We publish science kits and sell them through large toy chains, which reopen the price every year. We need a water-powered mechanical hand that a child of ten or more builds at home and then wears. Each mechanical finger, and the thumb, must follow the wearer's own, so that the builder feels how pressure carries force. It must change from an open claw to a closed grip, and go on either hand.

It has no battery or motor. It is filled with tap water, gets wet and dropped, and is taken apart again. The builder has one PH1 screwdriver. EN 71 toy safety applies.

| Need | Target or limit |
|---|---|
| Yearly volume | 100,000 kits |
| Packed kit, ex works | €9.50, then 3 % less each year |
| Mass, assembled | 550 g at most |
| Length, fingers open, at any setting | 480 mm at most |
| Load on one finger | 60 g, for a pull of 15 N at most |
| Load in the full grip | 600 g |
| Hardest pull of one wearer's finger | 30 N, without leak or damage |
| Wearer's hand | 68 to 78 mm across the knuckles, fingers up to 18 mm thick |
| Adjustment along the hand | 50 mm |
| Fingers raised and lowered together | 60°, holding where they are left |
| Spread of each outer finger | 35° |
| Thumb swung about the hand | 140° |

**Design reasoning**

**What the brief comes down to**

Two load cases size the hand: 60 g on one fingertip for an easy pull, and a 30 N pull against a blocked finger. The price aim asks for few bought parts, shared pieces and simple moulds.

**Decisions**

1. **Three fingers and a thumb.** The cylinder collars are 20 mm across their loops, so the master cylinders stand at 22 mm pitch. Four would put the outermost trunnion posts 44 mm out, on top of the cross-bar's screws at 41 mm. The wearer's last two fingers therefore share a double ring. Ring holes are 20 mm.

2. **Masters over the back of the hand.** The hand reaches 413 mm from the frame's rear end. With the fingers open, a master measures 106 mm from its trunnion to its rod pin, so masters behind the wrist would make 519 mm. Instead each ring pulls a lever, a 91 mm link and a rocker, which pushes the rod forward above the knuckles.

3. **Lever ratio.** The lever's arms are 65 and 24 mm, the rocker's 22.6 and 43.5 mm. The rod gets 65/24 × 22.6/43.5 = 1.4 times the ring's pull. A 30 N pull gives 42 N on a 9.5 mm bore (71 mm²), about 6 bar.

4. **Larger slaves than masters.** A closed finger's slave must beat 12 N of spring, about 6 N from the 60 g load and some 3.5 N of seal drag (an estimate): 21.5 N. With equal bores that is 21.5/1.4 = 15 N at the ring before the master's own spring, so the whole allowance is gone. A 13.5 mm slave doubles the force. The ring pull falls to about 11 N, and the master's stroke is 25 mm for 12.5 mm at the slave.

5. **One cylinder bends two joints.** A second cylinder for each finger would double the fingers' water circuits. A 47 mm link from the base to the outer knuckle bends that joint 2.0 to 2.7 times as fast as the first. The fingertip's pivot is stiff and is set by hand.

6. **Direct thumb.** The wearer's thumb pushes a 13.5 mm master under the palm, joined to an equal slave. It has about 20 mm of stroke and the slave uses 14 mm.

7. **A worm holds the lift.** In a grip the fingers can only press as hard as the thumb answers, about 4 N. At 184 mm that is about 0.75 N m on the lift pivot. A friction joint on its 3.6 mm axle would need 0.75/(0.0018 × 0.3) = 1,400 N of clamping. A worm with 8.6° of lead holds if friction exceeds 0.15. The dial drives it through 33:11 gears, and 2.2 turns cover the 67°. A slip clutch, estimated at 0.2 N m, protects the teeth when a child forces the dial.

8. **Clicks for spread, a lock for tilt.** Each outer finger clicks to three positions 20° apart. Its 16° tilt is held by a pawl behind a square tooth, because a grip pushes straight against it.

9. **Fit and handedness.** The palm rest slides on the frame's racks and latches every 2.2 mm, over 55 mm. Worms move the side pads from 62 mm apart to beyond the rails' 86 mm. The frame has three thumb slots, the palm rest two sockets for the thumb master, and the side pads change sides.

**What each axis needs and has**

| Axis | Needs | Has |
|---|---|---|
| Finger curl, 60 g, open | 0.59 N × (115 + 2.65 × 58) mm = 0.16 N m | (29 − 6) N × 16 mm = 0.37 N m at 2 bar, before drag |
| Thumb curl, its quarter of 600 g | 1.5 N × (81 + 1.27 × 42) mm = 0.20 N m | (30 − 6) N × 21 mm = 0.50 N m at a 30 N push, before drag |
| Lift | 0.75 N m held | the worm, through friction |
| Outer finger spread | 1.5 N × 140 mm = 0.21 N m, grip held sideways | about 0.1 N m of detent (estimate): too little |

There are no rolling bearings. Moulded pins turn in moulded holes and clips, mostly with 0.2 to 0.3 mm of play on the diameter.

**Materials and making**

At 100,000 kits a year, moulds pay for every shaped piece.

- **ABS, injection moulded:** frame, casings, levers, links, collars and rods. Walls are mostly 1.6 to 1.8 mm, with 0.6 to 1° of draft. The frame's mould parts on stepped lands and needs no slides, since each lift bearing is a saddle outside and an arch inside.
- **Acetal:** dial gear, pinion, clutch, sector, lift axle and swivels, which slide or flex.
- **Polypropylene barrels**, 1.5 mm thick. At 6 bar the larger has 0.6 × 13.5/(2 × 1.5) = 2.7 MPa. Slides draw the bores.
- **EPDM piston caps**, compression moulded, with a free lip 0.2 mm over the bore's radius that the water presses out.
- **Foam pads**, die cut; **stainless springs**, coiled.
- **Bought:** 23 tapping screws of 2.3 mm, all PH1, 4 × 2.5 mm tube, and silicone oil for the seals.

The price aim decides three things. Levers, rockers, rings and slave cylinders snap on to moulded pins, so no steel pins are bought. All four digits share one slave barrel. All three fingers share the same casings.

**Water lines**

Three tubes of 120 mm and one of 340 mm make four separate circuits, so a leak stops one digit only. The tubes push 5 mm on to barbed nozzles. The builder oils the seals and fills the circuits under water.

**Order of assembly**

1. Foam, plugs and side knobs on the frame.
2. Middle finger into the towers, then lift axle, worm, side arms, worm plate, gears, cover, clutch and dial.
3. Each outer finger: end plate, finger, then housing.
4. Linkages and rings, then the cross-bar and its covers.
5. Masters, set in upright and swung down. Flats on their trunnions let them in only at that angle.
6. Palm rest from the rear, latches, thumb master.
7. Thumb last: its toe hooks in and its catch clicks.

For service the thumb comes off at its catch, and the palm rest slides off once both latches are lifted.

**Check against the brief**

- Volume: not shown; moulding and die cutting suit it, but cavities and cycle times must be worked out.
- Cost: not costed; the €9.50 and the yearly 3 % need a full costing before release. Snap pivots, shared barrels and casings, and the slide-free frame mould serve it.
- Mass: about 480 g by estimate; to be tested.
- Length: met, 434 mm with the palm rest fully back.
- 60 g on a finger: about 11 N of pull by calculation; to be tested.
- 600 g grip: about 15 N at a ring and 25 N at the thumb by calculation; by friction alone the foam needs at least 5.9/(2 × 4) = 0.74, even at a 30 N push of the thumb, to be tested wet, with a grippier foam if it slips. Held sideways: not met until the spread's detent is stronger.
- 30 N pull: the barrels' flat floors see about 8 MPa, where polypropylene yields near 30. The finger bases reach an estimated 30 MPa of ABS's 40 or so; to be tested, with leakage.
- Hand: met, from 62 mm between the side pads to 80 mm between the rails at the beam's pad, with 20 mm rings.
- Along the hand: met, 55 mm between the outermost latched positions.
- Lift: range met at 67°; holding to be tested wet and oiled, with a smaller lead if friction falls below 0.15.
- Spread: met, 40°. Thumb: met, 160°.
- Either hand: met, by three thumb slots, two master sockets, and rings and side pads that swap. One PH1 driver: met, it fits all 23 screws.
- EN 71: to be tested.
- Wet, dropped, taken apart again: not shown; drops, rust on the zinc-plated screws, and reused threads and press fits have to be tested.

**Weak spots**

- The thumb's stay and axle would see about 40 MPa at 6 bar, close to what ABS bears. That takes 86 N from the wearer's thumb; a 30 N push gives about 2 bar.
- A sideways push of about 0.7 N at an outer fingertip (0.1 N m over 140 mm) can click its spread. Its share of the grip is 1.5 N, so this stays open: the strap must be stiffer or its notches steeper.
- Some clips need an estimated 35 to 45 N to snap on, which is firm for a ten-year-old. Their jaws must be eased unless trials with children show that they manage.

design.py (build123d, millimetres) builds the pieces and their assembly, and ends with product, the parts list, where each made piece names the folder of its shop programs. Its other words: bodies: what moves as one, the first standing still; joins: how the copies of a body hold; joints: a tree, each at 0 in the pose drawn; loops: pins that close a linkage; couples: gears, screws, belts and cables; followers: pushed along until they touch; springs: their two ends; cables: drawn only; order: each copy with the way it comes from, and how far; show: about six seconds of the product at work; stands: false if it is held, hung or bolted down; mounted: what a wall, door or bench holds; bends: pressed aside as the other moves; limbs: a latch, tab or flap that bends as part of its piece; yearly: how many are made in a year; spec: the ratings, loads, sizes and flows of such a product; drives: what moves each axis; tools: tool points with their payload. Part 1 of 4:

FILE: design.py
"""Hydraulic cyborg hand: a wearable toy of moulded pieces, whose four digits are curled by water-filled cylinders.

The hand's own coordinates: x from the wrist end of the frame toward the fingers, y out of the back of the hand,
z across. Each link has x along it and y to its back, and its origin on the pivot that it turns about.
"""
from functools import cache
from math import acos, atan2, copysign, cos, degrees, dist, hypot, pi, radians, sin, tan

from build123d import *


# ---------------------------------------------------------------- moulding and fits
DRAFT, DEEP_DRAFT = 1, 0.6
WALL = 1.6
PLAY, SIDE_PLAY = 0.2, 0.3  # running fits: on the diameter, and at each side
SNAP = 0.4  # a C clip's throat is this much narrower than its pin
CRUSH, CRUSH_RIB, RELIEF, PINCH = 0.1, 0.6, 0.3, 0.06  # a socket is this much under its peg across ribs so wide, and over it between them; a clip that pinches its pin
BROAD_RIB = 1.3  # for caps and clips, which may be picked at
DETENT_DEPTH, DETENT_CREST, DETENT_FLANK, PRELOAD = 0.5, 0.5, 45, 0.15  # teeth of the settings, and how far a spring is bent while it sits
LEAD = 0.3  # lead-in chamfers
PIVOT, MAIN_PIVOT, PEG, PEG_LENGTH, BOSS = 3.6, 4.4, 2.4, 3.2, 5.2
SCREW_D, SCREW_LENGTH, HEAD_D, WIDE_HEAD_D = 2.3, 8, 4.4, 6.5  # PH1 tapping screws
PILOT, PILOT_DEPTH, SCREW_HOLE, COUNTERBORE = 1.8, 7.5, 2.6, 4.8
FOAM, FOAM_CORNER, NOSE_PAD, BEAM_PAD, RAIL_PAD, WRIST_PAD = 2, 0.8, (18, 8), (38, 8), (14, 12), (18, 5)

# ---------------------------------------------------------------- frame
FRAME_LENGTH, FRAME_BOTTOM = 240, -33
RAIL_INSIDE, RAIL_OUTSIDE, RAIL_TOP, RAIL_BOTTOM = 43, 50, 18, -4
RACK_Y, RACK_HEIGHT, RACK_ROOT, RACK_TIP, RACK_PITCH, RACK_TEETH, RACK_START, RACK_STOP = 9, 9.8, 53.3, 54.5, 2.2, 43, 2.2, 98
RACK_BACK, RACK_NECK = 51.9, 4.2  # each rack is a T on its rail, which the lips of an upright hook behind
RAIL_PLAN = [(0, RAIL_INSIDE), (99, RAIL_INSIDE), (112, 38.5), (142.8, 38.5), (142.8, 50.8), (130, 52.3), (108, 51), (102, RAIL_OUTSIDE), (0, RAIL_OUTSIDE)]
RAIL_SIDE = [(-1, RAIL_BOTTOM), (100, RAIL_BOTTOM), (113, -7), (147, -10), (147, 20), (110, 20), (-1, RAIL_TOP)]
BRIDGE_LENGTH, BRIDGE_CROWN, BRIDGE_RADIUS, BRIDGE_SEAM, SHELF_Y = 17, 30, 92, 22.4, 7.2
PLUG_AT, PLUG_D = (8, 45), 9
PEDESTAL_TOP = 37.5
PEDESTAL = [(-7, 109.5, 146.3, 34.9, 49.7), (19, 109.8, 145.8, 35.2, 49.2), (PEDESTAL_TOP, 116, 139.5, 35.5, 48.6)]  # y, x from and to, z from and to
# x, z of the inner wall, the top's outer edge and the crease, y of the top, the crease and the lower edge
BOW = [(144.5, 37, 47.6, 50.2, 15, 5, -9.5), (156, 43.5, 52, 57, 15, 4, -15), (168, 48, 54, 61, 13.2, 2, -20.5), (181, 50, 55, 62.5, 11.6, -1, -25.5), (192, 50, 55, 62, 9.4, -5, -28.8), (202, 49.3, 54.6, 60, 6, -10, -30.5), (229, 44.4, 50, 52.2, -21.6, -26, -32.5)]
BOW_RIBS, RAIL_RIBS, RIB = [(156, -13), (165, -17), (174, -21), (183, -24), (201, -28), (210, -29)], range(22, 99, 15), 1.2  # x, and in the bow the y of the lower edge
BOW_PARTING = (10, 9, 3, -14, -20, -22, -27)  # y at which the mould parts on the inner wall
CORNER_AT, CORNER_D, CORNER_TOP = (227.5, 41.3), 18.6, -20.5
NOSE_X, NOSE_TOP = 229, -24
SLOT_Z, SLOT_X, SLOT_WIDTH, SLOT_TOP, TAB_X, TAB_LENGTH, TAB_WIDTH = 32.6, 186.5, 14, -26, 234.2, 4.6, 9.4  # the three thumb slots
SEAT_X, SEAT_D, SEAT_TOP, SEAT_BOTTOM = 175, 42, 21.5, 4
STRUT_FROM, STRUT_TO, STRUT_Y, STRUT_D = (171.3, 17.5), (160.5, 47.6), 12.5, 14
KNOB_AT, KNOB_LEAN, KNOB_D, KNOB_PEGS, KNOB_GUSSETS = (145, -4, 55.6), 11, 20.4, [(-6, 0), (3, 0)], (13.4, 9.4)
ARM_AT, ARM_SEAT, ARM_TURN, ARM_FOOT = (176.3, 46.5), 13.2, 50, (37, 2)  # how far along the arm its second peg stands, and how much higher
BEAM_BACK, BEAM_TOP, NOSE_PAD_Z, RAIL_PAD_X = 109.6, 8.5, 16, 7.8

# ---------------------------------------------------------------- finger controls
PITCH = 22
LEVER_AXIS, LEVER_LINK, LEVER_RING = (132.5, 5), (12.6, 20.4), (-15, -63)
ROCKER_AXIS, ROCKER_LINK, ROCKER_ROD, ROCKER_HUB, ROCKER_SLEEVE = (40, 8.5), (2.8, 22.4), (0, 43.5), 8, 4
LEVER_HALF, FORK_INSIDE, FORK_OUTSIDE = 3.2, 3.5, 5.3
LONG_LINK = 91
LEVER_MOUTH, RING_MOUTH, ROCKER_MOUTH = 45, -110, -100  # the ways that the clips for link and ring open
SLIT, PIVOT_SLIT, RING_SLIT = 1.6, (6, 110), (5, 10)  # width, and length and way from the pin, of the slits that free a jaw of the lever's clips
ROCKER_EASE = 0.25  # the rocker's clips for link and rod are stiff, so their idle jaws stand back by this much
LEVER_SIDE = [(19, 15, 2), (18, 25, 1), (7.4, 25.6, 3), (-5.4, 5.4, 2), (-5, -1, 0.8), (0.6, -7.4, 3), (-0.8, -37.7, 4), (-20.4, -59.4, 3), (-19, -67.6, 1), (-10.4, -67, 3), (9.4, -40, 4), (11.4, -17), (14.6, 0, 12), (13.6, 9.4)]
LEVER_TRUSS = [(16, 15), (0, 5), (13.6, -1), (1, -8), (11.4, -15), (0, -22), (10, -30), (-1, -38), (2, -49), (-11, -50), (-7, -60)]
ROCKER_SIDE = [(-6, 2), (-6, 48, 2), (5.4, 48, 2), (5.4, 40, 2), (3.4, 33, 3), (8.8, 26, 3), (8.8, 17.5, 1), (0.6, 17.5), (0.6, 9, 3), (4, 2)]
ROCKER_TRUSS = [(-5.4, 8), (0, 14), (-5.4, 19), (2, 30), (-5.4, 31), (2, 38)]
RING_INSIDE, RING_OUTSIDE, RING_HEIGHT = 20, 26, 5.6
BAR_X, BAR_THICK, BAR_SCREW_Z, BAR_PEGS = 127.5, 3.8, 41, [(122.4, 39.6), (132.6, 39.6)]

# ---------------------------------------------------------------- cylinders: x from the trunnion
MASTER_AXIS, TRUNNION = (128.5, 49.5), 3
MASTER_BORE, MASTER_FLOOR, MASTER_MOUTH, MASTER_ROD, MASTER_GUIDE = 9.5, 4, 47.5, 74.6, 8  # a shoulder keeps the piston so far behind the collar, which steadies the rod
SLAVE_BORE, SLAVE_FLOOR, SLAVE_MOUTH = 13.5, 5.3, 40.3
THUMB_MASTER_FLOOR, THUMB_MASTER_MOUTH, THUMB_ROD = 16, 46, 44.5  # 20.4 of free stroke
BARREL_WALL, NOZZLE_D, NOZZLE_BARB, NOZZLE_BORE, NOZZLE_LENGTH, TUBE_D, PUSH_ON = 1.5, 3.1, 3.5, 1.4, 6, 4, 5  # the nozzles take tube 4 x 2.5
PORT, MASTER_NOZZLE, SLAVE_NOZZLE = 0.8, -2 - NOZZLE_LENGTH, SLAVE_BORE / 2 + BARREL_WALL + NOZZLE_LENGTH  # a side port from the floor; the nozzles' tips
LUG_X, LUG_LENGTH, LUG_WIDTH = -2.6, 1.6, 6  # from the mouth
COLLAR_BACK, COLLAR_FRONT, CLICK, BARB = -6, 2.2, 4.4, 0.55  # a collar is two like halves
LOOP_ROOT, LOOP_THICK = 2.8, 1.05  # a loop's legs are free from this far above the seam, and bend by 1.5 %
CAP_LENGTH, CAP_CONE, CAP_HOOK, KNOB_FRONT, KNOB_BACK, NECK = 6.5, 1.5, 0.6, 2.3, 4.7, 4.2
# Each cap seals by a free lip, which the water presses out. Wetted with the kit's silicone oil it drags 1.3 N at most while the digit opens.
LIP_THICK, LIP_ROOT, LIP_OVER, CAP_WALL = 0.9, 4, 0.2, 2.7  # the lip stands LIP_OVER beyond the bore; rubber round the knob
FLANGE, ROD_D, MASTER_ROD_D, RING_ROD_D, ROD_WEB = 1.4, 5, 6.4, 8.4, 1.6
HEAD_DISC, HEAD_SEAT, HEAD_SPIGOT, ROD_PEG = 14, 9, 3, 3
MASTER_SPRING = {"wire": 0.6, "outer": 8, "active_coils": 20, "free_length": 60}  # return spring
SLAVE_SPRING = {"wire": 0.8, "outer": 10.6, "active_coils": 8, "free_length": 40}  # 6 N with the digit open; the seals drag 2.6 N on the thumb and 3.5 N on a finger

# ---------------------------------------------------------------- finger lift
LIFT_AXIS = (219.5, 12)
DIAL_X, DIAL_D, DIAL_BOTTOM, DIAL_TOP, DIAL_RIBS = 177, 38, 30.5, 39.5, 60
GEAR_MODULE, GEAR_TEETH, PINION_TEETH, GEAR_SHIFT, GEAR_Y, GEAR_FACE, CLUTCH_FLOOR = 0.75, 33, 11, 0.3, 24, 4, 1.4
LIFT_MODULE, SECTOR_TEETH, SECTOR_FACE, SECTOR_WEB = 1.25, 35, 5, 3
WORM_X = DIAL_X + GEAR_MODULE * (GEAR_TEETH + PINION_TEETH) / 2
WORM_D = 2 * (LIFT_AXIS[0] - WORM_X) - LIFT_MODULE * SECTOR_TEETH  # its lead of 8.6 degrees locks itself
WORM_FOOT, WORM_JOURNAL, WORM_FLAT = -2, 3.4, 1.2
DIAL_POST, HUB_D, HUB_FLAT, HUB_TOP = 5.4, 11, 4.8, 36.5
PLATE_SCREWS, PLATE_THICK, COVER_SCREW, COVER_TOP = [(196.5, 9.8), (196.5, -9.8)], 2.4, (157.5, 0), 30
CLUTCH_CUP, CLUTCH_ARM, CLUTCH_NOSE, CLUTCH_FLANK, CLUTCH_NOTCHES = 9.2, (7.45, 8.75), 0.4, 30, 12  # radii of the cup and the arms
TAIL, TAIL_ROOT, TOWER_INSIDE, TOWER_OUTSIDE, TOWER_TOP, LIFT_STOP = (-4.4, 4.4, 4.6), 9.6, 5, 9, 17, 6.7  # tail: its end, half height, half width
AXLE_HALF, AXLE_HEAD = TOWER_OUTSIDE + 0.4, 5.6  # the lift's axle is pressed through the sector, and turns in closed bearings

# ---------------------------------------------------------------- fingers
KNUCKLE_AXIS, SLAVE_AXIS, TONGUE = (69.5, -2.5), (17.5, 12.5), 24  # on the base
FLOOR_TOP, FLOOR_BOTTOM, TONGUE_HALF, CHEEK_INSIDE, CHEEK_OUTSIDE = -0.2, -6.5, 6.3, 11, 13.3
SPINE_END, SPINE_HALF, SPINE_BOTTOM = KNUCKLE_AXIS[0] + 14, 1.1, FLOOR_BOTTOM + 0.6  # the rib under the middle of each floor
BRACES = [((53.5, -9.8), (64.5, 0)), ((46, -5.4), (60.5, -5.4))]  # x, z of the ribs that tie the bend in an outer base's inner rim to keel, spine and boss
MIDDLE_AXIS, SHELL_ROD_PIN, SHELL_DISC = (59, -5.5), (-7, 15), 18.4  # on the shell
TIP_AXIS, KNUCKLE_LINK_PIN = (31, 0), (11, -5)  # on the knuckle
LINK_HALF = 2
SHELL_SIDE = [(-12.2, 20.4, 1), (-3.5, 20.4, 3), (3.5, 15.6, 5), (39, 12.4, 5), (50.5, 3.6), (55.5, 3.4, 2), (57.3, -1.7), (62.8, -1.7, 3.7), (62.8, -9.3, 3.7), (38, -8, 20), (14, -10, 30), (-5.6, -8.4, 5), (-9.2, -1.5)]
# x, half width, top, bottom, upper and lower bevel
SHELL_ROWS = [(-14, 12.6, 20.4, -9, 3.5, 0.5), (-3.5, 12.8, 20.4, -9, 4.5, 0.5), (3.5, 13, 15.6, -9, 3.5, 0.8), (29, 13, 13.3, -8.8, 3.5, 3), (41, 8, 11.6, -8.2, 2, 1.4), (50.5, 7.4, 4, -8.7, 1, 0.8), (65, 7.4, 4, -10.5, 1, 0.8)]
SHELL_WINDOW = [(25.5, -2.2, 0.5), (32.6, 6, 1.5), (38.5, 6, 1.5), (44, 0.6, 1), (41, -2.4, 1)]
SHELL_PEGS = [(52.4, -0.6), (11.4, -6.8)]
KNUCKLE_SIDE = [(-8.6, -0.8, 4), (-1.6, 7, 2), (15.3, 7.9, 20), (35.4, 4.4, 4.2), (35.4, -4.4, 4.2), (24, -5.4, 4), (17, -11, 4), (9, -12.4, 6), (-2.5, -9.6, 6)]
KNUCKLE_ROWS = [(-10, 11.3, 6.6, -12, 1, 0), (14, 11.3, 7.8, -13, 1.8, 0), (27, 7, 5.9, -13, 1, 0), (37, 7, 5.4, -13, 0.6, 0)]
# nail length, top, half width, root, belly (centre, radius), pad (from and to, degrees), clip, screw, peg, boss
FINGER_TIP = {"nail": 38.5, "top": 7, "half": 9.4, "root": 2, "belly": ((9, 22), 33), "pad": (-97, -50), "clip": 16.5, "screw": (26, -0.8), "peg": (10, -5.6), "boss": 9}
THUMB_TIP = {"nail": 49.5, "top": 7, "half": 10.4, "root": 2, "belly": ((16, 25), 40.5), "pad": (-97, -44), "clip": 27, "screw": (36, 0), "peg": (19, -9), "boss": 13}
PAD_WIDTH, NAIL_THICK, STRIP_HEIGHT, STRIP_BEND, STRIP_START, CLIP_PEG_Y = 12, 1.4, 3, 4, 5.6, -1.5

# ---------------------------------------------------------------- outer fingers: swivel on the middle base, and seen from the outer base
SWIVEL_AT, SWIVEL_ON_BASE = (35.5, -15, 22), (44, -4.3, -22.6)
SPINDLE, SWIVEL_TOP, SWIVEL_BOTTOM, SWIVEL_RING, SWIVEL_HALF = 3.8, 4.1, -5.1, 4, 1.5
HOUSING_BACK, HOUSING_FRONT, HOUSING_TOP, HOUSING_INSIDE, HOUSING_OUTSIDE = -9.5, 13, 16.2, -8.4, 5.6
HOUSING_PEG, END_PLATE = (3.1, 13.3), 2.6
WING_Y, WING_Z, WING_FRONT, WING_TENON = (11.7, 14.7), (-6.8, 0.4), 8.5, 3  # a wing of the middle base, with a tenon at each end, carries each housing
SPREAD_STEP, TILT = 20, 16  # each outer finger clicks round the hub of its swivel, and is locked in its tilt by a switch
STRAP_SCREW, STRAP_THICK, STRAP_NOSE, STRAP_TAIL, SPREAD_TEETH = 17.5, 2, 1.5, 5.4, (5.4, 7)  # the strap is the spring of the spread
SWITCH_Y, SWITCH_THICK, SWITCH_INSIDE, SWITCH_LIFT, PAWL_Y, PAWL_LENGTH = 8.4, 1.4, -6, 5, 7.2, 4.5  # the switch is a leaf of the housing that is lifted by its fin, in degrees
TILT_TOOTH, TILT_ARM = [(-0.4, 7.05, 0.5), (-1.25, 8.1), (-2.15, 7.9), (-1.8, 6.7, 2)], (1.9, 2)  # z, y of a ramp and a square back; its arm's thickness and half width

# ---------------------------------------------------------------- thumb: y from the swivel axis, away from the frame
THUMB_SWIVEL_Y, THUMB_SWING, AXLE_D, AXLE_CORING = -43.5, 160, 6, 1.1
SWING_STEP, SWING_TEETH, SWING_DEPTH, SWING_TAB, SWING_LUG = 40, (6.8, 9.6), 0.7, 5, (2.8, -7.5, -5.3)  # teeth: from and to radius; lug: half width, y from and to
POST_BACK, POST_FRONT, POST_HALF, FOOT_BACK, FOOT_FRONT = 197.5, 223, 10, 226.2, 237.5
TOE_THICK, TOE_HOOK, TOE_SWING = 2, 1.1, 13  # the thumb swings so far about the foot's front edge as it comes off
THUMB_ROOT, THUMB_ROOT_ANGLE, STAY_SOCKET = (209, 41.5), 47.5, 21
TENON = (10, 2.8, 2.1)  # of the stay: length, half height, half width
STAY_KNEE = 179  # x of the inner face of the stay's knee
THUMB_KNUCKLE, THUMB_SLAVE_AXIS, THUMB_LINK_HOOK, THUMB_EAR, THUMB_SCREW = (46, 0), (1, 22), (59.2, 3), (-11.5, 19.5), (18.8, -0.8)  # on the thumb base
THUMB_TIP_AXIS, THUMB_ROD_PIN, THUMB_LINK_PIN = (42.5, 15.5), (-15, 15), (6, -10.5)
THUMB_BASE_SIDE = [(-16.5, 21.4, 2.5), (3.5, 28.4, 4), (24, 5), (54, 3.4), (62.4, 6.8, 3), (63, 0, 3), (48, -3.8), (24, -5.6), (2, -9), (-6, 4)]
THUMB_BASE_ROWS = [(-18, 13, 32, -12, 0, 0), (23, 13, 32, -12, 0, 0), (34, TONGUE_HALF, 32, -12, 0, 0), (51, TONGUE_HALF, 32, -12, 0, 0), (54, 3.9, 32, -12, 0, 0), (66, 3.9, 32, -12, 0, 0)]
THUMB_SHELL_SIDE = [(-22.4, 16.5, 1), (-16.5, 22.4, 1.5), (-10, 20, 4), (47, 19.8, 4.2), (47, 11.4, 3), (33.8, 10.4, 2), (28.4, -2.2, 2), (6, -6.4), (-6, 2)]
THUMB_SHELL_ROWS = [(-24, 12.4, 21, -9, 2, 0), (-10, 12.4, 20, -9, 2.4, 0), (31, 11.8, 19.8, -9, 2.4, 0), (35, 8, 19.8, -9, 0.6, 0), (49, 8, 19.8, -9, 0.6, 0)]
THUMB_SHELL_WINDOW = [(16.5, 11, 1.5), (29, 11, 1.5), (24.6, 2.6, 1.5), (17.6, 1.6, 1.5)]

# ---------------------------------------------------------------- palm rest
UPRIGHT_INSIDE, UPRIGHT_PLATE, UPRIGHT_HEAD, COVER_FACE = RAIL_OUTSIDE + PLAY, 56, 64, 74
UPRIGHT_WINDOW, UPRIGHT_LIPS = (42.6, 73.4), [(42.8, 48.6), (58.6, 65)]  # x of the latch's window, and of the lips that the mould forms through it
UPRIGHT_SIDE = [(40.5, 21, 3), (75.5, 21, 3), (75.5, -1, 3), (68, -8, 3), (68, -30), (71.5, -48, 2), (50.5, -47.5, 2), (40.5, -1)]
COVER_SIDE = [(44, -15.8, 1), (67.6, -15.8, 1), (68, -32), (74.5, -58, 2), (71, -62.5, 2), (52, -57, 3), (48.5, -44)]
UPRIGHT_PEGS, COVER_SCREWS = [(57, -43.8), (66, -44.2)], [(53.5, -20.4), (55, -35)]
LATCH_AXIS, LATCH_HALF, LATCH_TOOTH = (51, 59.4), 5, 16
LATCH_CLICK, LATCH_LEAF, LATCH_RIDGE, LATCH_FLANK = (17, 3.4), 1.6, 0.8, 50  # a springy tail, whose tooth clicks over a ridge in the upright at 5 to 8 N on the grip
PAD_MODULE = 1
PAD_WORM_AT, PAD_WORM_D, PAD_WORM_FROM, PAD_WORM_TO, PAD_TRAVEL = (64, -26.5), 11, 57.5, 71, 10
PAD_RACK_AT, PAD_RACK_BACK, PAD_RACK_HALF, COVER_SEAT = (55, -26.5), -4.4, 2.2, 62
PAD_TONGUE, PAD_BARB = (9, 1.1), 0.7  # length and thickness of the spring whose barb stops the rack; wound on hard, it comes out to change sides
SIDE_PAD_Z, SIDE_PAD_HEIGHT, SIDE_PAD_FRONT, SIDE_PAD_LENGTHS, SIDE_PAD_THICK = 41, 28, 21, (61, 34), 3.6
BAYONET_D, BAYONET_SEAT, PAD_FLANGE, PAD_CLICK = 11.4, 2, (-12, 7, 6, 2.4), (15.5, 0.45)  # flange: x from and to, half height, thickness; x and height of the tooth that clicks
PALM_AT, PALM_TILT, PALM_HALF, PALM_SCREWS, PALM_SOCKETS = (61, -55), 13, 61.5, [(-2.5, 43.5), (-2.5, -43.5)], [(-12, 19), (-12, -19)]
# z, rear and front edge, height of the top, depth of the underside
PALM = [(0, -48, 6.5, 11.6, 6.5), (10, -44.5, 6, 10.6, 6.5), (20, -35.5, 4.5, 8.8, 6.3), (30, -24, 5, 7, 6), (40, -15.5, 8, 5.3, 5.5), (50, -11.3, 11, 4, 4.6), (PALM_HALF, -10.8, 11.3, 3.8, 4.2)]
PALM_GUSSETS = [(-5.5, 5.8), (-1, 6.8), (3.5, 7.8)]  # x and height of the ribs that brace each lug, under the foot of the upright
PALM_SEAM, PALM_SCREW_SEAT = -1.4, -2.8  # y at which the two plates' bosses meet, and at which the screws bear
PALM_RECESS, MASTER_CLIP_HEIGHT, CLIP_SHANK = 3.2, 10, (7, 3.2, 2.4)  # shank: length, and half its two sides

# ---------------------------------------------------------------- tubes: the points that they bend through
FINGER_TUBES = [[(171, 64, -42), (189, 54, -45), (194, 31, -32)], [(167, 80, -10), (187, 76, -10), (192, 51, -2)], [(170, 71, 20), (192, 50, 24), (197, 30, 27)]]
THUMB_TUBE = [(95, -101, -15), (82, -63, -49), (97, -50, -66), (124, -40, -53), (158, -52, -42), (173, -76, -26), (172, -101, -24), (176, -120, -30)]

HEIGHT = 354.9
LIFT, LIFT_LOW, LIFT_HIGH, SPREAD = 72, 12, 79, 36
CURL, CURL_OPEN, CURL_SHUT, MIDDLE_BEND, TIP_BEND = 23.5, 11.5, 56.5, 56, 20
THUMB_CURL, THUMB_SHUT, THUMB_BEND = 53.5, 96, 11
ROCKER_LEAN, THUMB_MASTER_SWING, LATCH_OPEN = 14.5, 16, 21
MIDDLE_SWING, THUMB_TIP_SWING, LEVER_SWING = [-30, 69], [0, 47.5], [-22.8, 9.2]  # as the links carry them over the pistons' strokes
RING_SWING, MASTER_SWING, PAD_STROKE = [[-98, 16], [-206, 16], [-198, 16]], [-151, 8], (-3.2, PAD_TRAVEL)

# ---------------------------------------------------------------- ratings
WATER_BAR, RING_PULL, PROOF_BAR = 2, 30, 6  # 12 N on a ring raises 2 bar in the water; a finger's full pull, in N, raises 6
FINGER_LOAD, GRIP_LOAD, FINGER_REACH = 0.06, 0.6, 115  # kg on one finger and in the whole grip; from knuckle to pad


# ---------------------------------------------------------------- sketches and features
# A feature is pulled along "z" (sketch: x, y), "y" (sketch: x, z) or "x" (sketch: z, y).
PLANES = {"z": Plane.XY, "y": Plane.XZ, "x": Plane.ZY}
AXES = {"x": Vector(1, 0, 0), "y": Vector(0, 1, 0), "z": Vector(0, 0, 1)}


def polar(length, angle, origin=(0, 0)):
    return (origin[0] + length * cos(radians(angle)), origin[1] + length * sin(radians(angle)))


def turned(point, angle, origin=(0, 0)):
    """A point of a link that is turned by angle and stands at origin."""
    return polar(hypot(*point), heading((0, 0), point) + angle, origin)


def heading(a, b):
    return degrees(atan2(b[1] - a[1], b[0] - a[0]))


def elbow(a, first, b, second, side):
    """Where a link from a meets a link from b."""
    span = dist(a, b)
    return polar(first, heading(a, b) + side * degrees(acos((first**2 + span**2 - second**2) / (2 * first * span))), a)


def upward(wire):
    face = Face(wire)
    return face if face.normal_at().Z > 0 else -face


def outline(*corners):
    """A sketch through corners (x, y), or (x, y, radius) where one is rounded."""
    points, runs = [Vector(c[0], c[1]) for c in corners], []
    for k, corner in enumerate(corners):
        here = points[k]
        if len(corner) < 3:
            runs.append([here])
            continue
        back, on = (points[k - 1] - here).normalized(), (points[(k + 1) % len(points)] - here).normalized()
        half = acos(back.dot(on)) / 2
        reach = corner[2] / tan(half)
        runs.append([here + back * reach, here + (back + on).normalized() * corner[2] * (1 / sin(half) - 1), here + on * reach])
    edges = []
    for run, following in zip(runs, runs[1:] + runs[:1]):
        if len(run) == 3:
            edges.append(Edge.make_three_point_arc(*run))
        if (following[0] - run[-1]).length > 1e-6:
            edges.append(Edge.make_line(run[-1], following[0]))
    return upward(Wire(edges))


def twin(*corners):
    """An outline that is symmetric about the sketch's first axis, from its corners on one side."""
    return outline(*corners, *[(c[0], -c[1], *c[2:]) for c in corners[::-1] if c[1]])


def rect(x0, x1, y0, y1, radius=0):
    return outline(*[(x, y, radius) if radius else (x, y) for x, y in ((x0, y0), (x1, y0), (x1, y1), (x0, y1))])


def disc(diameter, at=(0, 0)):
    return Face(Wire.make_circle(diameter / 2, Plane(origin=(*at, 0))))


def ring(outer, inner, at=(0, 0)):
    return disc(outer, at) - disc(inner, at)


def strip(a, b, width):
    return Pos(*a) * Rot(0, 0, heading(a, b)) * rect(0, dist(a, b), -width / 2, width / 2)


def slot(a, b, width):
    r, length = width / 2, dist(a, b)
    return Pos(*a) * Rot(0, 0, heading(a, b)) * outline((-r, -r, r), (length + r, -r, r), (length + r, r, r), (-r, r, r))


def jaw(at, pin, way, reach=7, play=PLAY, ease=0):
    """The opening of a C clip: the pin's seat, a throat that is SNAP narrower than the pin, and a lead-in; ease sets its right jaw back."""
    throat, neck = (pin - SNAP) / 2, pin / 2 + 0.3
    side = [(0, throat), (neck, throat), (reach, throat + 0.3 * (reach - neck))]
    mouth = outline(*side, *[(x, -y - ease) for x, y in side[::-1]])
    return Pos(*at) * Rot(0, 0, way) * (disc(pin + play) + mouth)


def both(sketch):
    """A sketch and its mirror image about the sketch's first axis."""
    return [sketch, sketch.mirror(Plane.XZ)]


def inset(sketch, by):
    return upward(sketch.face().outer_wire().offset_2d(-by, kind=Kind.INTERSECTION))


def prisms(sketch, start, end, on="z", draft=DRAFT):
    """The sketch extruded from start to end; it has its size at start and narrows by the draft."""
    way, solids = AXES[on] * (end - start), []
    for face in [f for s in (sketch if isinstance(sketch, list) else [sketch]) for f in s.faces()]:
        solid = Solid.extrude(Pos(AXES[on] * start) * (PLANES[on] * face), way)
        if draft:
            walls = [f for f in solid.faces() if abs(f.normal_at().dot(AXES[on])) < 0.5]
            solid = solid.draft(walls, Plane(AXES[on] * start, z_dir=way), draft)
        solids.append(solid)
    return solids


def pad(sketch, start, end, on="z", draft=DRAFT, mode=Mode.ADD):
    add(prisms(sketch, start, end, on, draft), mode=mode)


def pocket(sketch, mouth, floor, on="z", draft=DRAFT):
    pad(sketch, mouth, floor, on, draft, Mode.SUBTRACT)


def block(sketch, low, high, on="z", parting=None, draft=DRAFT, mode=Mode.ADD):
    """A pad to both sides of the parting, where it is widest."""
    parting = (low + high) / 2 if parting is None else parting
    add([a.fuse(b) for a, b in zip(prisms(sketch, parting, low, on, draft), prisms(sketch, parting, high, on, draft))], mode=mode)


def window(sketch, low, high, on="z", parting=None, draft=DRAFT):
    """An opening right through, narrowest where the mould's halves meet."""
    block(sketch, low, high, on, parting, -draft, Mode.SUBTRACT)


def pin(diameter, places, start, end, on="z", lead=LEAD, draft=0):
    """Round pins with a lead-in chamfer at their ends; only long ones along the pull have draft."""
    rods = prisms([disc(diameter, at) for at in places], start, end, on, draft)
    add([rod.chamfer(lead, None, rod.faces().sort_by(Axis((0, 0, 0), AXES[on] * (end - start)))[-1].edges()) if lead else rod for rod in rods])


def key_pin(diameter, at, start, end):
    """A pin with two flats: it slips into a C clip at an angle that the link never has in use, and can't come out at any other."""
    flat = (diameter - SNAP - PLAY) / 2
    pad(disc(diameter, at) & rect(at[0] - diameter, at[0] + diameter, at[1] - flat, at[1] + flat), start, end, draft=0)


def bore(diameter, places, mouth, floor, on="z", lead=0, draft=0):
    """Cored holes; lead chamfers the mouth."""
    tools = prisms([disc(diameter, at) for at in places], mouth, floor, on, draft)
    if lead:
        cones = prisms([disc(diameter + 2 * lead, at) for at in places], mouth, mouth + copysign(1.5 * lead, floor - mouth), on, 45)
        tools = [tool.fuse(cone) for tool, cone in zip(tools, cones)]
    add(tools, mode=Mode.SUBTRACT)


def pilot(places, mouth, floor, on="z"):
    """Holes in which tapping screws form their thread."""
    bore(PILOT + 0.1, places, mouth, floor, on, LEAD, DEEP_DRAFT)


def crush_hole(diameter, at=(0, 0), rib=CRUSH_RIB):
    """The section of a socket: the peg crushes four thin ribs, which takes up what the mouldings scatter and spares the boss."""
    ribs = [Rot(0, 0, way) * rect(-diameter, diameter, -rib / 2, rib / 2) for way in (0, 90)]
    return Pos(*at) * (disc(diameter + RELIEF) - ribs + disc(diameter - CRUSH))


def socket(diameter, places, mouth, floor, on="z", draft=0, rib=CRUSH_RIB):
    """Holes that grip pegs of that diameter, with a lead-in."""
    holes = prisms([crush_hole(diameter, at, rib) for at in places], mouth, floor, on, draft)
    cones = prisms([disc(diameter + 2 * LEAD, at) for at in places], mouth, mouth + copysign(1.5 * LEAD, floor - mouth), on, 45)
    add([hole.fuse(cone) for hole, cone in zip(holes, cones)], mode=Mode.SUBTRACT)


def mortise(across, high):
    """The section of a socket for a square tenon, between those limits, with six ribs that the tenon crushes."""
    (a, b), (c, d), free, bite = across, high, RELIEF / 2, CRUSH / 2
    ribs = [rect(x - 0.5, x + 0.5, *ys) for x in (a + 1.2, b - 1.2) for ys in ((c - 1, c + bite), (d - bite, d + 1))]
    ribs += [rect(*xs, (c + d) / 2 - 0.5, (c + d) / 2 + 0.5) for xs in ((a - 1, a + bite), (b - bite, b + 1))]
    return rect(a - free, b + free, c - free, d + free) - ribs


def ridge(foot, crest, flank=DETENT_FLANK, at=0, more=0):
    """The section of a detent's tooth that points along the sketch's second axis; with more, of its notch."""
    half = DETENT_CREST / 2 + more
    base = half + abs(crest - foot) / tan(radians(flank))
    return outline((at - base, foot), (at + base, foot), (at + half, crest), (at - half, crest))


def turn(profile, on="x", at=(0, 0), mode=Mode.ADD):
    """A profile of (place along the axis, radius) revolved about an axis along on, through at."""
    axis = Plane((PLANES[on] * Pos(*at)).position, x_dir=AXES[on], z_dir=AXES["y" if on == "z" else "z"])
    add(Solid.revolve(axis * outline(*profile), 360, Axis(axis.origin, AXES[on])), mode=mode)


def skin(sections, on="x"):
    """A solid of flat facets through sections (place along on, corners)."""
    loops = [[AXES[on] * place + PLANES[on].from_local_coords(c) for c in corners] for place, corners in sections]
    sides = [(a[k - 1], a[k], b[k], b[k - 1]) for a, b in zip(loops, loops[1:]) for k in range(len(a))]
    return Solid(Shell([Face(Wire.make_polygon(corners)) for corners in (loops[0], loops[-1], *sides)])).fix()


def shaped(plan, side, parting, draft=DRAFT, mode=Mode.ADD):
    """A block that is pulled along y and cut to an outline seen from the side."""
    box, cutter = side.bounding_box(), prisms(side, -90, 90, "z", 0)[0]
    pairs = zip(prisms(plan, parting, min(box.min.Y, parting) - 1, "y", draft), prisms(plan, parting, box.max.Y + 1, "y", draft))
    add([solid for a, b in pairs for solid in (a.fuse(b) & cutter).solids()], mode=mode)


def casing(side, rows, wall=0):
    """The outside of a half casing on z = 0 with bevelled edges, or with wall the room in it."""
    sections = []
    for x, half, top, bottom, upper, lower in rows:
        z, high, low = half - wall, top - upper - 0.4 * wall, bottom + lower + 0.4 * wall
        sections.append((x, [(z - 20, low - 20), (z, low), (z, high), (z - 20, high + 20)]))
    return (prisms(side, 0, max(row[1] for row in rows) + 1)[0] & skin(sections)).solids()


def post(diameter, at, foot, casing_inside):
    """A boss from foot up into the wall of a half casing."""
    add([part for body in casing_inside for part in (prisms(disc(diameter, at), foot, 15, draft=-DEEP_DRAFT)[0] & body).solids()])


def dowels(places, male, inside):
    """Bosses in a half casing, with pegs on one half and sockets in the other."""
    for at in places:
        post(PEG + (1.4 if male else 2.7), at, 0, inside)
    if male:
        pin(PEG, places, 0.5, -PEG_LENGTH)
    else:
        socket(PEG, places, 0, PEG_LENGTH + 0.2)


def screwed(at, face, head, room=COUNTERBORE, boss=COUNTERBORE + 2.4):
    """A boss in a half casing whose outside is at face: the screw's head bears at z = 2 in one half, its pilot hole is in the other."""
    pad(disc(room + 2.8 if head else boss, at), face - 1, 0)
    if head:
        pocket(disc(room + 0.4, at), face + 1, 2)
        bore(SCREW_HOLE, [at], 0, 3)
    else:
        pilot([at], 0, face - 0.9)


def fan(radius, start, end, at=(0, 0)):
    """A sector of a circle, between two angles."""
    a, middle, b = (Vector(*polar(radius, angle, at)) for angle in (start, (start + end) / 2, end))
    return upward(Wire([Edge.make_line(at, a), Edge.make_three_point_arc(a, middle, b), Edge.make_line(b, at)]))


def bow(inner, outer, start, end, at=(0, 0)):
    """A part of a ring, between two angles."""
    return fan(outer, start, end, at) - disc(2 * inner, at)


def gear(module, count, shift=0, backlash=0.12):
    """An involute gear with 20 degrees of pressure angle; a tooth points along the sketch's first axis."""
    pitch, pressure = module * count / 2, radians(20)
    base, tip, root = pitch * cos(pressure), pitch + module * (1 + shift), pitch - module * (1.25 - shift)
    involute = lambda angle: tan(angle) - angle
    half = lambda r: degrees((module * (pi / 2 + 2 * shift * tan(pressure)) - backlash) / (2 * pitch) + involute(pressure) - involute(acos(min(base / r, 1))))
    flank, edges = [root, (root + tip) / 2, tip], []
    for k in range(count):
        up, down = ([Vector(*polar(r, 360 * k / count + side * half(r))) for r in flank] for side in (-1, 1))
        following = Vector(*polar(root, 360 * (k + 1) / count - half(root)))
        edges += [Edge.make_three_point_arc(*up), Edge.make_line(up[2], down[2]), Edge.make_three_point_arc(*down[::-1]), Edge.make_line(down[0], following)]
    return upward(Wire(edges))


def worm_thread(module, pitch_d, start, end):
    """A right-handed worm along z; on its +x side a gap between the turns lies at z = 0."""
    lead, slope = pi * module, tan(radians(20))
    root, tip, over = pitch_d / 2 - 1.25 * module, pitch_d / 2 + module, pitch_d / 2 + module + 0.3
    gap = lambda r: lead / 4 + 0.08 + (r - pitch_d / 2) * slope
    section = Plane.XZ * outline((root, -gap(root)), (over, -gap(over)), (over, gap(over)), (root, gap(root)))
    groove = Solid.sweep(section, Wire([Edge.make_helix(lead, lead, pitch_d / 2)]), is_frenet=True)
    nose = [(0, 0), (root - 0.2, 0.04 * root), (tip, tip - root)]  # the ends are chamfered to the root
    blank = Pos(0, 0, start) * Rot(0, 0, 90) * Solid.revolve(Plane.XZ * outline(*nose, *[(r, end - start - z) for r, z in nose[::-1]]), 360, Axis.Z)
    for k in range(int(start // lead) - 1, int(end // lead) + 2):
        blank = blank.cut(Pos(0, 0, k * lead) * groove)
    return blank


def other_hand(part):
    with BuildPart() as piece:
        add(part.mirror(Plane.XY))
    return piece.part


# ---------------------------------------------------------------- frame
def frame_bow(wall=0):
    """The bow beside the knuckles, or with wall the room in it, which is open underneath."""
    wires = []
    for k, (x, inner, edge, crease, top, middle, bottom) in enumerate(BOW):
        before, after = BOW[max(k - 1, 0)], BOW[min(k + 1, len(BOW) - 1)]
        rise, lean = (wall * hypot(1, (after[i] - before[i]) / (after[0] - before[0])) for i in (4, 3))
        if wall:
            x, bottom = x + (wall - 1 if k == 0 else -wall if k == len(BOW) - 1 else 0), bottom - 12
            corners = [(inner + lean - 0.1, bottom), (inner + lean + 0.6, top - rise), (edge - lean * 0.6, top - rise), (crease - lean - 0.7, middle - rise * 0.3), (crease - lean - 0.1, bottom)]
        else:
            crown = BOW_PARTING[k]
            corners = [(inner + 0.012 * (crown - bottom), bottom), (inner, crown), (inner + 0.012 * (top - crown), top), (edge, top), (crease, middle), (crease - 0.02 * (middle - bottom), bottom)]
        wires.append((Pos(x, 0, 0) * (Plane.ZY * outline(*corners))).outer_wire())
    return Solid.make_loft(wires[:-1]).fuse(Solid.make_loft(wires[-2:]))


def frame_strut():
    """Where the tube from the dial's seat to the bow lies: x along it."""
    return Pos(STRUT_FROM[0], STRUT_Y, STRUT_FROM[1]) * Rot(0, -heading(STRUT_FROM, STRUT_TO), 0)


KNOB_PLACE = Pos(*KNOB_AT) * Rot(0, -KNOB_LEAN, 0)


def frame_side():
    """Rail, pedestal, bow and corner of one side."""
    wall = 1.8
    pedestal = lambda less: [(y - less * (y > 30) - 6 * less * (y < 0), [(a + less, c + less), (b - less, c + less), (b - less, d - less), (a + less, d - less)]) for y, a, b, c, d in PEDESTAL]
    with BuildPart() as side:
        shaped(outline(*RAIL_PLAN), outline(*RAIL_SIDE), RACK_Y, DEEP_DRAFT)
        pad(outline((46.6, 20.6), (53, 14.2), (53, 21)), -1, 109.4, "x", 0, Mode.SUBTRACT)  # bevel
        add(skin(pedestal(0), "y"))
        add(frame_bow())
        pad(disc(CORNER_D, CORNER_AT), FRAME_BOTTOM, CORNER_TOP, "y", DEEP_DRAFT)
        channel = outline((wall, RAIL_INSIDE + wall - 0.1), (99.5, RAIL_INSIDE + wall - 0.1), (109, 41.6), (109, RAIL_OUTSIDE - wall), (wall, RAIL_OUTSIDE - wall))
        pocket(channel - [rect(x - RIB / 2, x + RIB / 2, 0, 70) for x in RAIL_RIBS], RAIL_BOTTOM - 4, RAIL_TOP - wall, "y", DEEP_DRAFT)
        add(skin(pedestal(wall), "y"), mode=Mode.SUBTRACT)
        pocket(outline((114, 46), (141, 46), (141, 48.9), (130, 50.2), (114, 49.4)), -12, 16.5, "y", DEEP_DRAFT)
        ribs = [rib for x, y in BOW_RIBS for rib in prisms(rect(x - RIB / 2, x + RIB / 2, 30, 70), y, 20, "y", -DEEP_DRAFT)]
        add(frame_bow(wall).cut(*ribs, *prisms(disc(CORNER_D - 0.8, CORNER_AT), -10, NOSE_TOP - 1, "y")), mode=Mode.SUBTRACT)
        pocket(disc(CORNER_D - 4, CORNER_AT), CORNER_TOP + 12, CORNER_TOP - 1.3, "y")
        pad(disc(BOSS, (PLUG_AT[0], PLUG_AT[1] + 0.9)), RAIL_TOP - 1, RAIL_TOP - 5.4, "y")
        pad(disc(BOSS + 0.3, (BAR_X, BAR_SCREW_Z)), PEDESTAL_TOP - 1, PEDESTAL_TOP - PILOT_DEPTH - 1.2, "y")
        pilot([(BAR_X, BAR_SCREW_Z)], PEDESTAL_TOP, PEDESTAL_TOP - PILOT_DEPTH, "y")
        teeth = [(RACK_START + RACK_PITCH * k + dx, z) for k in range(RACK_TEETH) for dx, z in ((0.5, RACK_ROOT), (0.2, RACK_TIP), (1.2, RACK_TIP), (1.8, RACK_ROOT))]
        stop = [(RACK_STOP, RACK_ROOT), (RACK_STOP, RACK_TIP + 0.3), (RACK_STOP + 1.6, RACK_TIP + 0.3), (RACK_STOP + 2, RACK_ROOT - 0.3), (RACK_STOP + 8, RAIL_OUTSIDE - 1), (RACK_STOP + 0.2, RAIL_OUTSIDE - 1), (RACK_STOP + 0.2, RACK_BACK)]
        block(outline((1.2, RACK_BACK), (0.4, RACK_BACK + LEAD), (0.4, RACK_ROOT), *teeth, *stop), RACK_Y - RACK_HEIGHT / 2, RACK_Y + RACK_HEIGHT / 2, "y", draft=DEEP_DRAFT)
        block(rect(1.4, RACK_STOP + 1, RAIL_OUTSIDE - 1, RACK_BACK + 0.5), RACK_Y - RACK_NECK / 2, RACK_Y + RACK_NECK / 2, "y")
        pocket([rect(x - 0.25, x + 0.25, 44.6, 46.4) for x in range(25, 100, 15)], 21, RAIL_TOP + 0.1, "y", 0)  # scale for the palm rest
        for (x, y), top in zip(KNOB_PEGS, KNOB_GUSSETS):  # a gusset behind each of the knob's pegs
            gusset = skin([(up, [(x + way * (1.4 + 0.012 * up), z) for way, z in ((-1, -4.6), (1, -4.6), (1, out), (-1, out))]) for up, out in ((-1.4, 0), (1.4, 0), (top, -2.6))], "y")
            add(KNOB_PLACE * gusset.fuse(*prisms(disc(PEG, (x, y)), -1, 1.6, draft=0)))
    return side.part


def frame_wrist():
    """The arched bridge over the wrist, and the bar for the rockers."""
    (x, y), wide = ROCKER_AXIS, RAIL_INSIDE + 1
    arch = lambda less: disc(2 * (BRIDGE_RADIUS - less), (0, BRIDGE_CROWN - BRIDGE_RADIUS))
    lugs = [way * k * PITCH for k in (0.5, 1.5) for way in (1, -1)]
    half = PITCH / 2 - ROCKER_HUB - SIDE_PLAY
    with BuildPart() as wrist:
        block(rect(0.1, BRIDGE_LENGTH, -wide, wide), 5, BRIDGE_CROWN + 1, "y", RACK_Y, DEEP_DRAFT)
        pad(arch(0), -1, 30, "x", 0, Mode.INTERSECT)
        add(prisms(rect(1.8, BRIDGE_LENGTH - 1.8, -38.8, 38.8), 4, BRIDGE_CROWN, "y", DEEP_DRAFT)[0] & prisms(arch(1.8), -1, 30, "x", 0)[0], mode=Mode.SUBTRACT)
        pocket(rect(1.9, BRIDGE_LENGTH - 1.9, -wide - 1, wide + 1), 4, RAIL_TOP - 2.2, "y", DEEP_DRAFT)
        pad(arch(4.7) & outline((-41, 4), (41, 4), (37, 30), (-37, 30)), -1, 3, "x", -10, Mode.SUBTRACT)
        window(rect(-2, 6.8, -8.5, 8.5), 20, 32, "y", 28)
        pin(2.8, [(1.6, BRIDGE_CROWN - 2)], -9.5, 9.5, lead=0)  # bar to hang it by
        for way in (1, -1):
            pad(arch(-1) - arch(0.3) & rect(way * (BRIDGE_SEAM - 0.3), way * (BRIDGE_SEAM + 0.3), 0, 40), -1, 20, "x", 0, Mode.SUBTRACT)
        pad(rect(BRIDGE_LENGTH - 1, 27, -wide, wide), SHELF_Y + 2, SHELF_Y, "y")
        shaped([rect(25, x + 7, z - half, z + half) for z in lugs], outline((25.5, 3), (25.5, 9.4), (x - 5.4, 9.4), (x - 4, y + 5.4, 3.5), (x + 5.6, y + 5.4, 4.5), (x + 5.6, 3)), y)
        shaped([rect(27, x + 4, z - half + 1.5, z + half - 1.5) for z in lugs], outline((26, 2), (26, 7.6), (x - 3.6, 7.6), (x - 2.6, y + 3.6), (x + 2.6, y + 3.6), (x + 5, y), (x + 5, 2)), 2, mode=Mode.SUBTRACT)
        for k in (-1, 0, 1):
            pin(MAIN_PIVOT, [ROCKER_AXIS], k * PITCH - ROCKER_HUB - 1, k * PITCH + ROCKER_HUB + 1, lead=0)
        pad(both(strip((x + 4.6, 1.5 * PITCH + 1.2), (56, wide - 0.2), 2)), SHELF_Y + 2, 3.8, "y")  # braces
    return wrist.part


def lever_slots(more, start):
    gap = LEVER_HALF + SIDE_PLAY + more
    return [rect(start, 140, k * PITCH - gap, k * PITCH + gap) for k in (-1, 0, 1)]


def frame_beam():
    """The middle beam, with a slot and a bar for each lever."""
    x, y = LEVER_AXIS
    with BuildPart() as beam:
        shaped(rect(BEAM_BACK, x + 3.6, -36, 36), outline((109, -7), (109, 2), (114, BEAM_TOP, 4), (x + 4, BEAM_TOP, 3), (x + 4, -7)), y)
        window(lever_slots(0, 118), -8, 10, "y", y)
        for k in (-1, 0, 1):
            pin(PIVOT, [LEVER_AXIS], k * PITCH - LEVER_HALF - 1.1, k * PITCH + LEVER_HALF + 1.1, lead=0)
    return beam.part

def frame_seat():
    """The dial's seat on its two struts, the well of the lift worm, and the towers of the lift pivot."""
    (x, y), wall, keel, ledge = LIFT_AXIS, 1.8, SLOT_WIDTH / 2, WORM_FOOT - 4
    plan = lambda less: disc(SEAT_D - 2 * less, (SEAT_X, 0)) + twin((SEAT_X + 2, 20.5 - less), (195, 16 - less), (208 - less, 12.8 - less))
    length = dist(STRUT_FROM, STRUT_TO)
    with BuildPart() as strut:
        turn([(0, 0), (0, STRUT_D / 2), (length - 10.5, STRUT_D / 2), (length - 10, STRUT_D / 2 + 1.2), (length - 1.4, STRUT_D / 2 + 1.2), (length, 0)])
        pad(rect(-1, length + 1, -12, -3.6), -12, 12, draft=0, mode=Mode.SUBTRACT)
    radius = STRUT_D / 2 - wall
    channel = prisms(outline((-radius - 0.2, -9), (-radius, radius, radius - 0.1), (radius, radius, radius - 0.1), (radius + 0.2, -9)), -2, length - 3.2, "x", 0)[0]
    with BuildPart() as seat:
        pad(plan(0), SEAT_BOTTOM, SEAT_TOP, "y", DEEP_DRAFT)
        for body, mode in ((frame_strut() * strut.part, Mode.ADD), (frame_strut() * channel, Mode.SUBTRACT)):
            add([body, body.mirror(Plane.XY)], mode=mode)
        pocket(plan(wall + 0.1), SEAT_BOTTOM, SEAT_TOP - wall, "y")
        pad(both(bow(18.4, 20.4, 52, 128, (SEAT_X, 0))), SEAT_TOP - 0.5, 27.5, "y")
        side = outline((183, FRAME_BOTTOM), (183, SEAT_TOP - 0.5), (207.4, SEAT_TOP - 0.5), (207.5, TOWER_TOP), (x + 7.8, TOWER_TOP, 2), (x + 8.3, NOSE_TOP - 0.5), (NOSE_X + 2, NOSE_TOP - 0.5), (NOSE_X + 2, FRAME_BOTTOM))
        shaped(both(rect(SLOT_X - 2.4, NOSE_X + 1, keel - 1, TOWER_OUTSIDE + 0.2)), side, WORM_FOOT - 1.5, DEEP_DRAFT)
        pad(both(rect(SLOT_X - 3.3, 207.6, keel - 0.1, TOWER_OUTSIDE + 0.6)), SEAT_TOP - 0.5, WORM_FOOT - 2, "y", DEEP_DRAFT)  # under the seat its walls widen upward
        window(rect(SLOT_X - 2.5, NOSE_X + 3, 0.2 - keel, keel - 0.2), FRAME_BOTTOM - 1, SEAT_TOP + 1, "y", SLOT_TOP - 0.2, DEEP_DRAFT)
        shaped(both(rect(x - 5, x + 9, TOWER_INSIDE - 0.2, keel + 0.6)), side & rect(x - 9, x + 9, ledge, SEAT_TOP), ledge, DEEP_DRAFT)
        shaped(rect(x + 5.9, x + 9, -keel, keel), side & rect(x, x + 9, ledge, LIFT_STOP), ledge, DEEP_DRAFT)  # stop for the lowest lift
        for way in (1, -1):  # the axle's bearings: a saddle outside and an arch inside, so that the mould needs no slide
            for end, start, stop in ((20, keel - 0.5, 12), (-20, 0, keel - 0.3)):
                opening = disc(PIVOT + PLAY, LIFT_AXIS) + outline(*[(x + a * (PIVOT + PLAY + 0.03 * abs(b)) / 2, y + b) for a, b in ((-1, 0), (1, 0), (1, end), (-1, end))])
                pad(opening, way * start, way * stop, draft=0, mode=Mode.SUBTRACT)
        pad(rect(WORM_X - 3.4, WORM_X + 3.2, -keel - 0.6, keel + 0.6), ledge, WORM_FOOT, "y")
        bore(WORM_JOURNAL + PLAY, [(WORM_X, 0)], WORM_FOOT, WORM_FOOT - 2.6, "y", LEAD)
        pad([disc(BOSS, at) for at in (*PLATE_SCREWS, COVER_SCREW)], SEAT_TOP - 1, SEAT_TOP - PILOT_DEPTH - 1.2, "y")
        pilot([*PLATE_SCREWS, COVER_SCREW], SEAT_TOP, SEAT_TOP - PILOT_DEPTH, "y")
        pad(disc(DIAL_POST + 2.6, (DIAL_X, 0)), SEAT_TOP - 0.5, GEAR_Y, "y")
        pin(DIAL_POST, [(DIAL_X, 0)], GEAR_Y - 0.5, HUB_TOP - 3, "y", draft=DEEP_DRAFT)
        pocket(disc(4, (DIAL_X, 0)), SEAT_TOP - wall, GEAR_Y - 1.2, "y")
        pilot([(DIAL_X, 0)], HUB_TOP - 3, GEAR_Y + 0.4, "y")
    return seat.part


def frame_nose():
    """The front beam and the three slots for the thumb."""
    wide, keel = CORNER_AT[1] - 1.5, SLOT_WIDTH / 2
    inner, outer = SLOT_Z - keel, SLOT_Z + keel
    with BuildPart() as nose:
        pad(rect(NOSE_X, FRAME_LENGTH, -wide, wide, 2), FRAME_BOTTOM, NOSE_TOP, "y")
        walls = outline((SLOT_X - 2.4, inner - 2), (208, inner - 2), (NOSE_X + 1, 14), (NOSE_X + 1, 16.2), (208.4, inner), (203.6, inner), (203.6, outer), (219.6, outer), (219.6, outer + 2), (197, outer + 2), (195, 50.7), (SLOT_X - 2.4, 50.7))
        pad(both(walls - rect(SLOT_X, 202, inner, outer) - outline((SLOT_X, outer + 2), (194.8, outer + 2), (193.4, 48.4), (SLOT_X, 48.4))), FRAME_BOTTOM, SLOT_TOP, "y", DEEP_DRAFT)
        pad([rect(start, end, -keel - 0.8, keel + 0.8) for start, end in ((SLOT_X - 1.8, SLOT_X), (202, 203.6))], FRAME_BOTTOM, SLOT_TOP, "y", DEEP_DRAFT)
        pad(both(rect(SLOT_X - 2.6, 195.5, 49.2, 50.9)), FRAME_BOTTOM, BOW_PARTING[3], "y", DEEP_DRAFT)  # ties the side slots to the bows
    return nose.part


def make_frame():
    side = frame_side()
    plugs, arms, corners = ([(a, way * b) for way in (1, -1)] for a, b in (PLUG_AT, ARM_AT, CORNER_AT))
    with BuildPart() as piece:
        add([side, side.mirror(Plane.XY), frame_wrist(), frame_beam(), frame_seat(), frame_nose()])
        pocket(rect(NOSE_X + 1.8, FRAME_LENGTH - 1.8, -38, 38) + [disc(CORNER_D - 3.6, at) for at in corners], FRAME_BOTTOM, NOSE_TOP - 1.6, "y")
        front, roof = LEVER_AXIS[0] + 1.8, BEAM_TOP - 1.8  # the room in the beam runs on into the pedestals
        shaped(rect(111.7, front, -38, 38) - lever_slots(WALL, 116.4), outline((111, -8), (111, 1.2), (115, roof), (front + 0.6, roof, 1.5), (front + 0.6, -8)), -8, mode=Mode.SUBTRACT)
        pocket([disc(PLUG_D + 0.8, at) for at in plugs], RAIL_TOP + 4, RAIL_TOP - 0.5, "y")
        socket(PEG, plugs, RAIL_TOP - 0.5, RAIL_TOP - 0.7 - PEG_LENGTH, "y", rib=BROAD_RIB)
        pad(both(disc(BOSS + 0.4, ARM_AT) + rect(ARM_AT[0] - 1, ARM_AT[0] + 1, ARM_AT[1], 50.6)), ARM_SEAT - 6, ARM_SEAT, "y")
        tabs = lambda more: [rect(TAB_X - TAB_LENGTH / 2, TAB_X + TAB_LENGTH / 2 + 2 * more, z - TAB_WIDTH / 2 - more, z + TAB_WIDTH / 2 + more) for z in (-SLOT_Z, 0, SLOT_Z)]
        window(tabs(0), FRAME_BOTTOM - 1, NOSE_TOP + 1, "y", NOSE_TOP - 0.5)
        pocket(tabs(1), CORNER_TOP + 1, NOSE_TOP, "y")
        socket(PEG, arms, ARM_SEAT, ARM_SEAT - 4.6, "y")
        (x, z), seat = polar(ARM_FOOT[0], -ARM_TURN, ARM_AT), ARM_SEAT + ARM_FOOT[1]
        pad(both(disc(BOSS + 0.2, (x, z)) + rect(x - 1, x + 1, z - 4.4, z)), seat - 4.8, seat, "y")
        socket(PEG, [(x, z), (x, -z)], seat, seat - PEG_LENGTH - 0.2, "y")
    return piece.part


def make_plug():
    with BuildPart() as piece:
        turn([(0, 0), (0, PLUG_D / 2), (2.4, PLUG_D / 2 - 0.1), (3.2, PLUG_D / 2 - 0.9), (3.2, 2.6), (2.2, 2.3), (2.2, 0)], "y")
        pin(PEG, [(0, 0)], 0.5, -PEG_LENGTH, "y")
    return piece.part


@cache
def make_side_knob_left():
    with BuildPart() as piece:
        turn([(0, 0), (0, KNOB_D / 2), (2.4, KNOB_D / 2 - 0.1), (3.6, KNOB_D / 2 - 1.3), (3.6, 7.2), (3.1, 6.9), (3.1, 0)], "z")
        pad(twin((0, 8.6), (-18, 4.6, 3.5)), 0, 2.2)
        pad(slot(polar(4.8, 112), polar(-4.8, 112), 1.8), 3, 4.8)
        socket(PEG, KNOB_PEGS, 0, 2, rib=BROAD_RIB)
    return piece.part


def make_side_knob_right():
    return other_hand(make_side_knob_left())


@cache
def make_side_arm_left():
    """Origin on its peg; x toward its foot by the dial's seat."""
    with BuildPart() as piece:
        plan = outline((0, -3.4), (21.6, -3.1), (36.6, -3.8), (42.6, 2.7), (23.6, 5.6), (11.8, 11, 1.5), (0, 4.6))
        shaped(plan, outline((-1, 0), (-1, 2.2), (22, 2.2), (43, 8.2), (43, 5.6), (22.4, 0)), 0)
        turn([(0, 0), (0, 5.8), (2.6, 5.7), (3.3, 5), (3.3, 3.6), (2.7, 3.3), (2.7, 0)], "y")
        add(Pos(12.6, 0, 8) * Rot(0, -ARM_TURN - 90, 0) * Solid.revolve(Plane.XZ * outline((0, 0), (0, 2), (7, 2), (7.3, 0)), 360, Axis.X))
        window(slot((8, 0.4), (12.6, 0.4), 1.8), -1, 3, "y", 0)
        bore(1.4, [(16.6, 4.8)], 2.2, 1, "y")
        pin(PEG, [(0, 0)], 0.5, -PEG_LENGTH, "y")
        foot, step = ARM_FOOT
        pad(disc(PEG + 1.4, (foot, 0)), step + 3.2, step, "y")
        pin(PEG, [(foot, 0)], step + 0.5, step - PEG_LENGTH, "y")
    return piece.part


def make_side_arm_right():
    return other_hand(make_side_arm_left())


def foam_pad(length, width):
    with BuildPart() as piece:
        pad(rect(-length / 2, length / 2, -width / 2, width / 2, FOAM_CORNER), 0, FOAM, draft=0)
    return piece.part


def make_nose_pad():
    return foam_pad(*NOSE_PAD)


def make_beam_pad():
    return foam_pad(*BEAM_PAD)


def make_rail_pad():
    return foam_pad(*RAIL_PAD)


def make_wrist_pad():
    return foam_pad(*WRIST_PAD)


# ---------------------------------------------------------------- finger lift
def make_dial():
    r, top = DIAL_D / 2, DIAL_TOP - DIAL_BOTTOM
    with BuildPart() as piece:
        turn([(0, r - 2), (0, r - 0.5), (top - 2.6, r - 0.7), (top, r - 3.4), (top, r - 5.2), (top - 0.6, r - 5.8), (top - 0.6, 0), (top - 2.2, 0), (top - 2.2, r - 4), (top - 3.4, r - 2.3)], "y")
        pad([Rot(0, 0, 360 * k / DIAL_RIBS) * rect(r - 1.2, r, -0.5, 0.5) for k in range(DIAL_RIBS)], 0, top - 3, "y", DEEP_DRAFT)
        arrow = bow(8.2, 10, 30, 165) + outline(polar(6.8, 32), polar(11.6, 32), polar(9.2, 8))
        pad(both(arrow), top - 0.7, top - 0.2, "y", 0)
        pad(disc(HUB_D + 3), top - 2, 1, "y")
        pocket(crush_hole(HUB_D) & rect(-HUB_FLAT, 9, -9, 9), GEAR_Y + GEAR_FACE - 0.5 - DIAL_BOTTOM, top - 2.2, "y", DEEP_DRAFT)
    return piece.part


def clutch_nose(angle, more=0):
    """The section of a nose of the clutch; with more, of its notch."""
    return Rot(0, 0, angle - 90) * ridge(CLUTCH_ARM[1] - 0.35, CLUTCH_CUP + CLUTCH_NOSE + more, CLUTCH_FLANK)


def make_dial_gear():
    """A toothed cup; the clutch's four noses lie in its notches and jump if the dial is forced."""
    with BuildPart() as piece:
        block(gear(GEAR_MODULE, GEAR_TEETH, -GEAR_SHIFT), 0, GEAR_FACE, "y", draft=0)
        pocket(disc(2 * CLUTCH_CUP) + [clutch_nose(360 * k / CLUTCH_NOTCHES, 0.02) for k in range(CLUTCH_NOTCHES)], GEAR_FACE, CLUTCH_FLOOR, "y", 0)
        bore(DIAL_POST + PLAY, [(0, 0)], 0, 2, "y", LEAD)
    return piece.part


def make_clutch():
    """Its four springy arms pass 0.2 N m either way, four times what lifting the fingers takes; their flanks are too flat to wedge."""
    top = HUB_TOP - GEAR_Y
    with BuildPart() as piece:
        arms = rect(-8, 8, -1.1, 1.1) + [bow(*CLUTCH_ARM, way - 77, way + 77) for way in (0, 180)] + [clutch_nose(way + side * 60) for way in (0, 180) for side in (1, -1)]
        pad(arms + disc(HUB_D + 0.8), CLUTCH_FLOOR, GEAR_FACE, "y", DEEP_DRAFT)
        pad(disc(HUB_D) & rect(-HUB_FLAT, 9, -9, 9), GEAR_FACE - 0.5, top, "y", DEEP_DRAFT)
        bore(DIAL_POST + PLAY, [(0, 0)], CLUTCH_FLOOR, top, "y", draft=-DEEP_DRAFT)
        pocket(disc(WIDE_HEAD_D + 0.6), top, top - 3.2, "y")
    return piece.part


def make_pinion():
    with BuildPart() as piece:
        block(gear(GEAR_MODULE, PINION_TEETH, GEAR_SHIFT), 0, GEAR_FACE, "y", draft=0)
        pad(disc(WORM_JOURNAL + 0.1) & rect(-WORM_FLAT - 0.05, 3, -3, 3), 0, GEAR_FACE, "y", 0, Mode.SUBTRACT)
    return piece.part
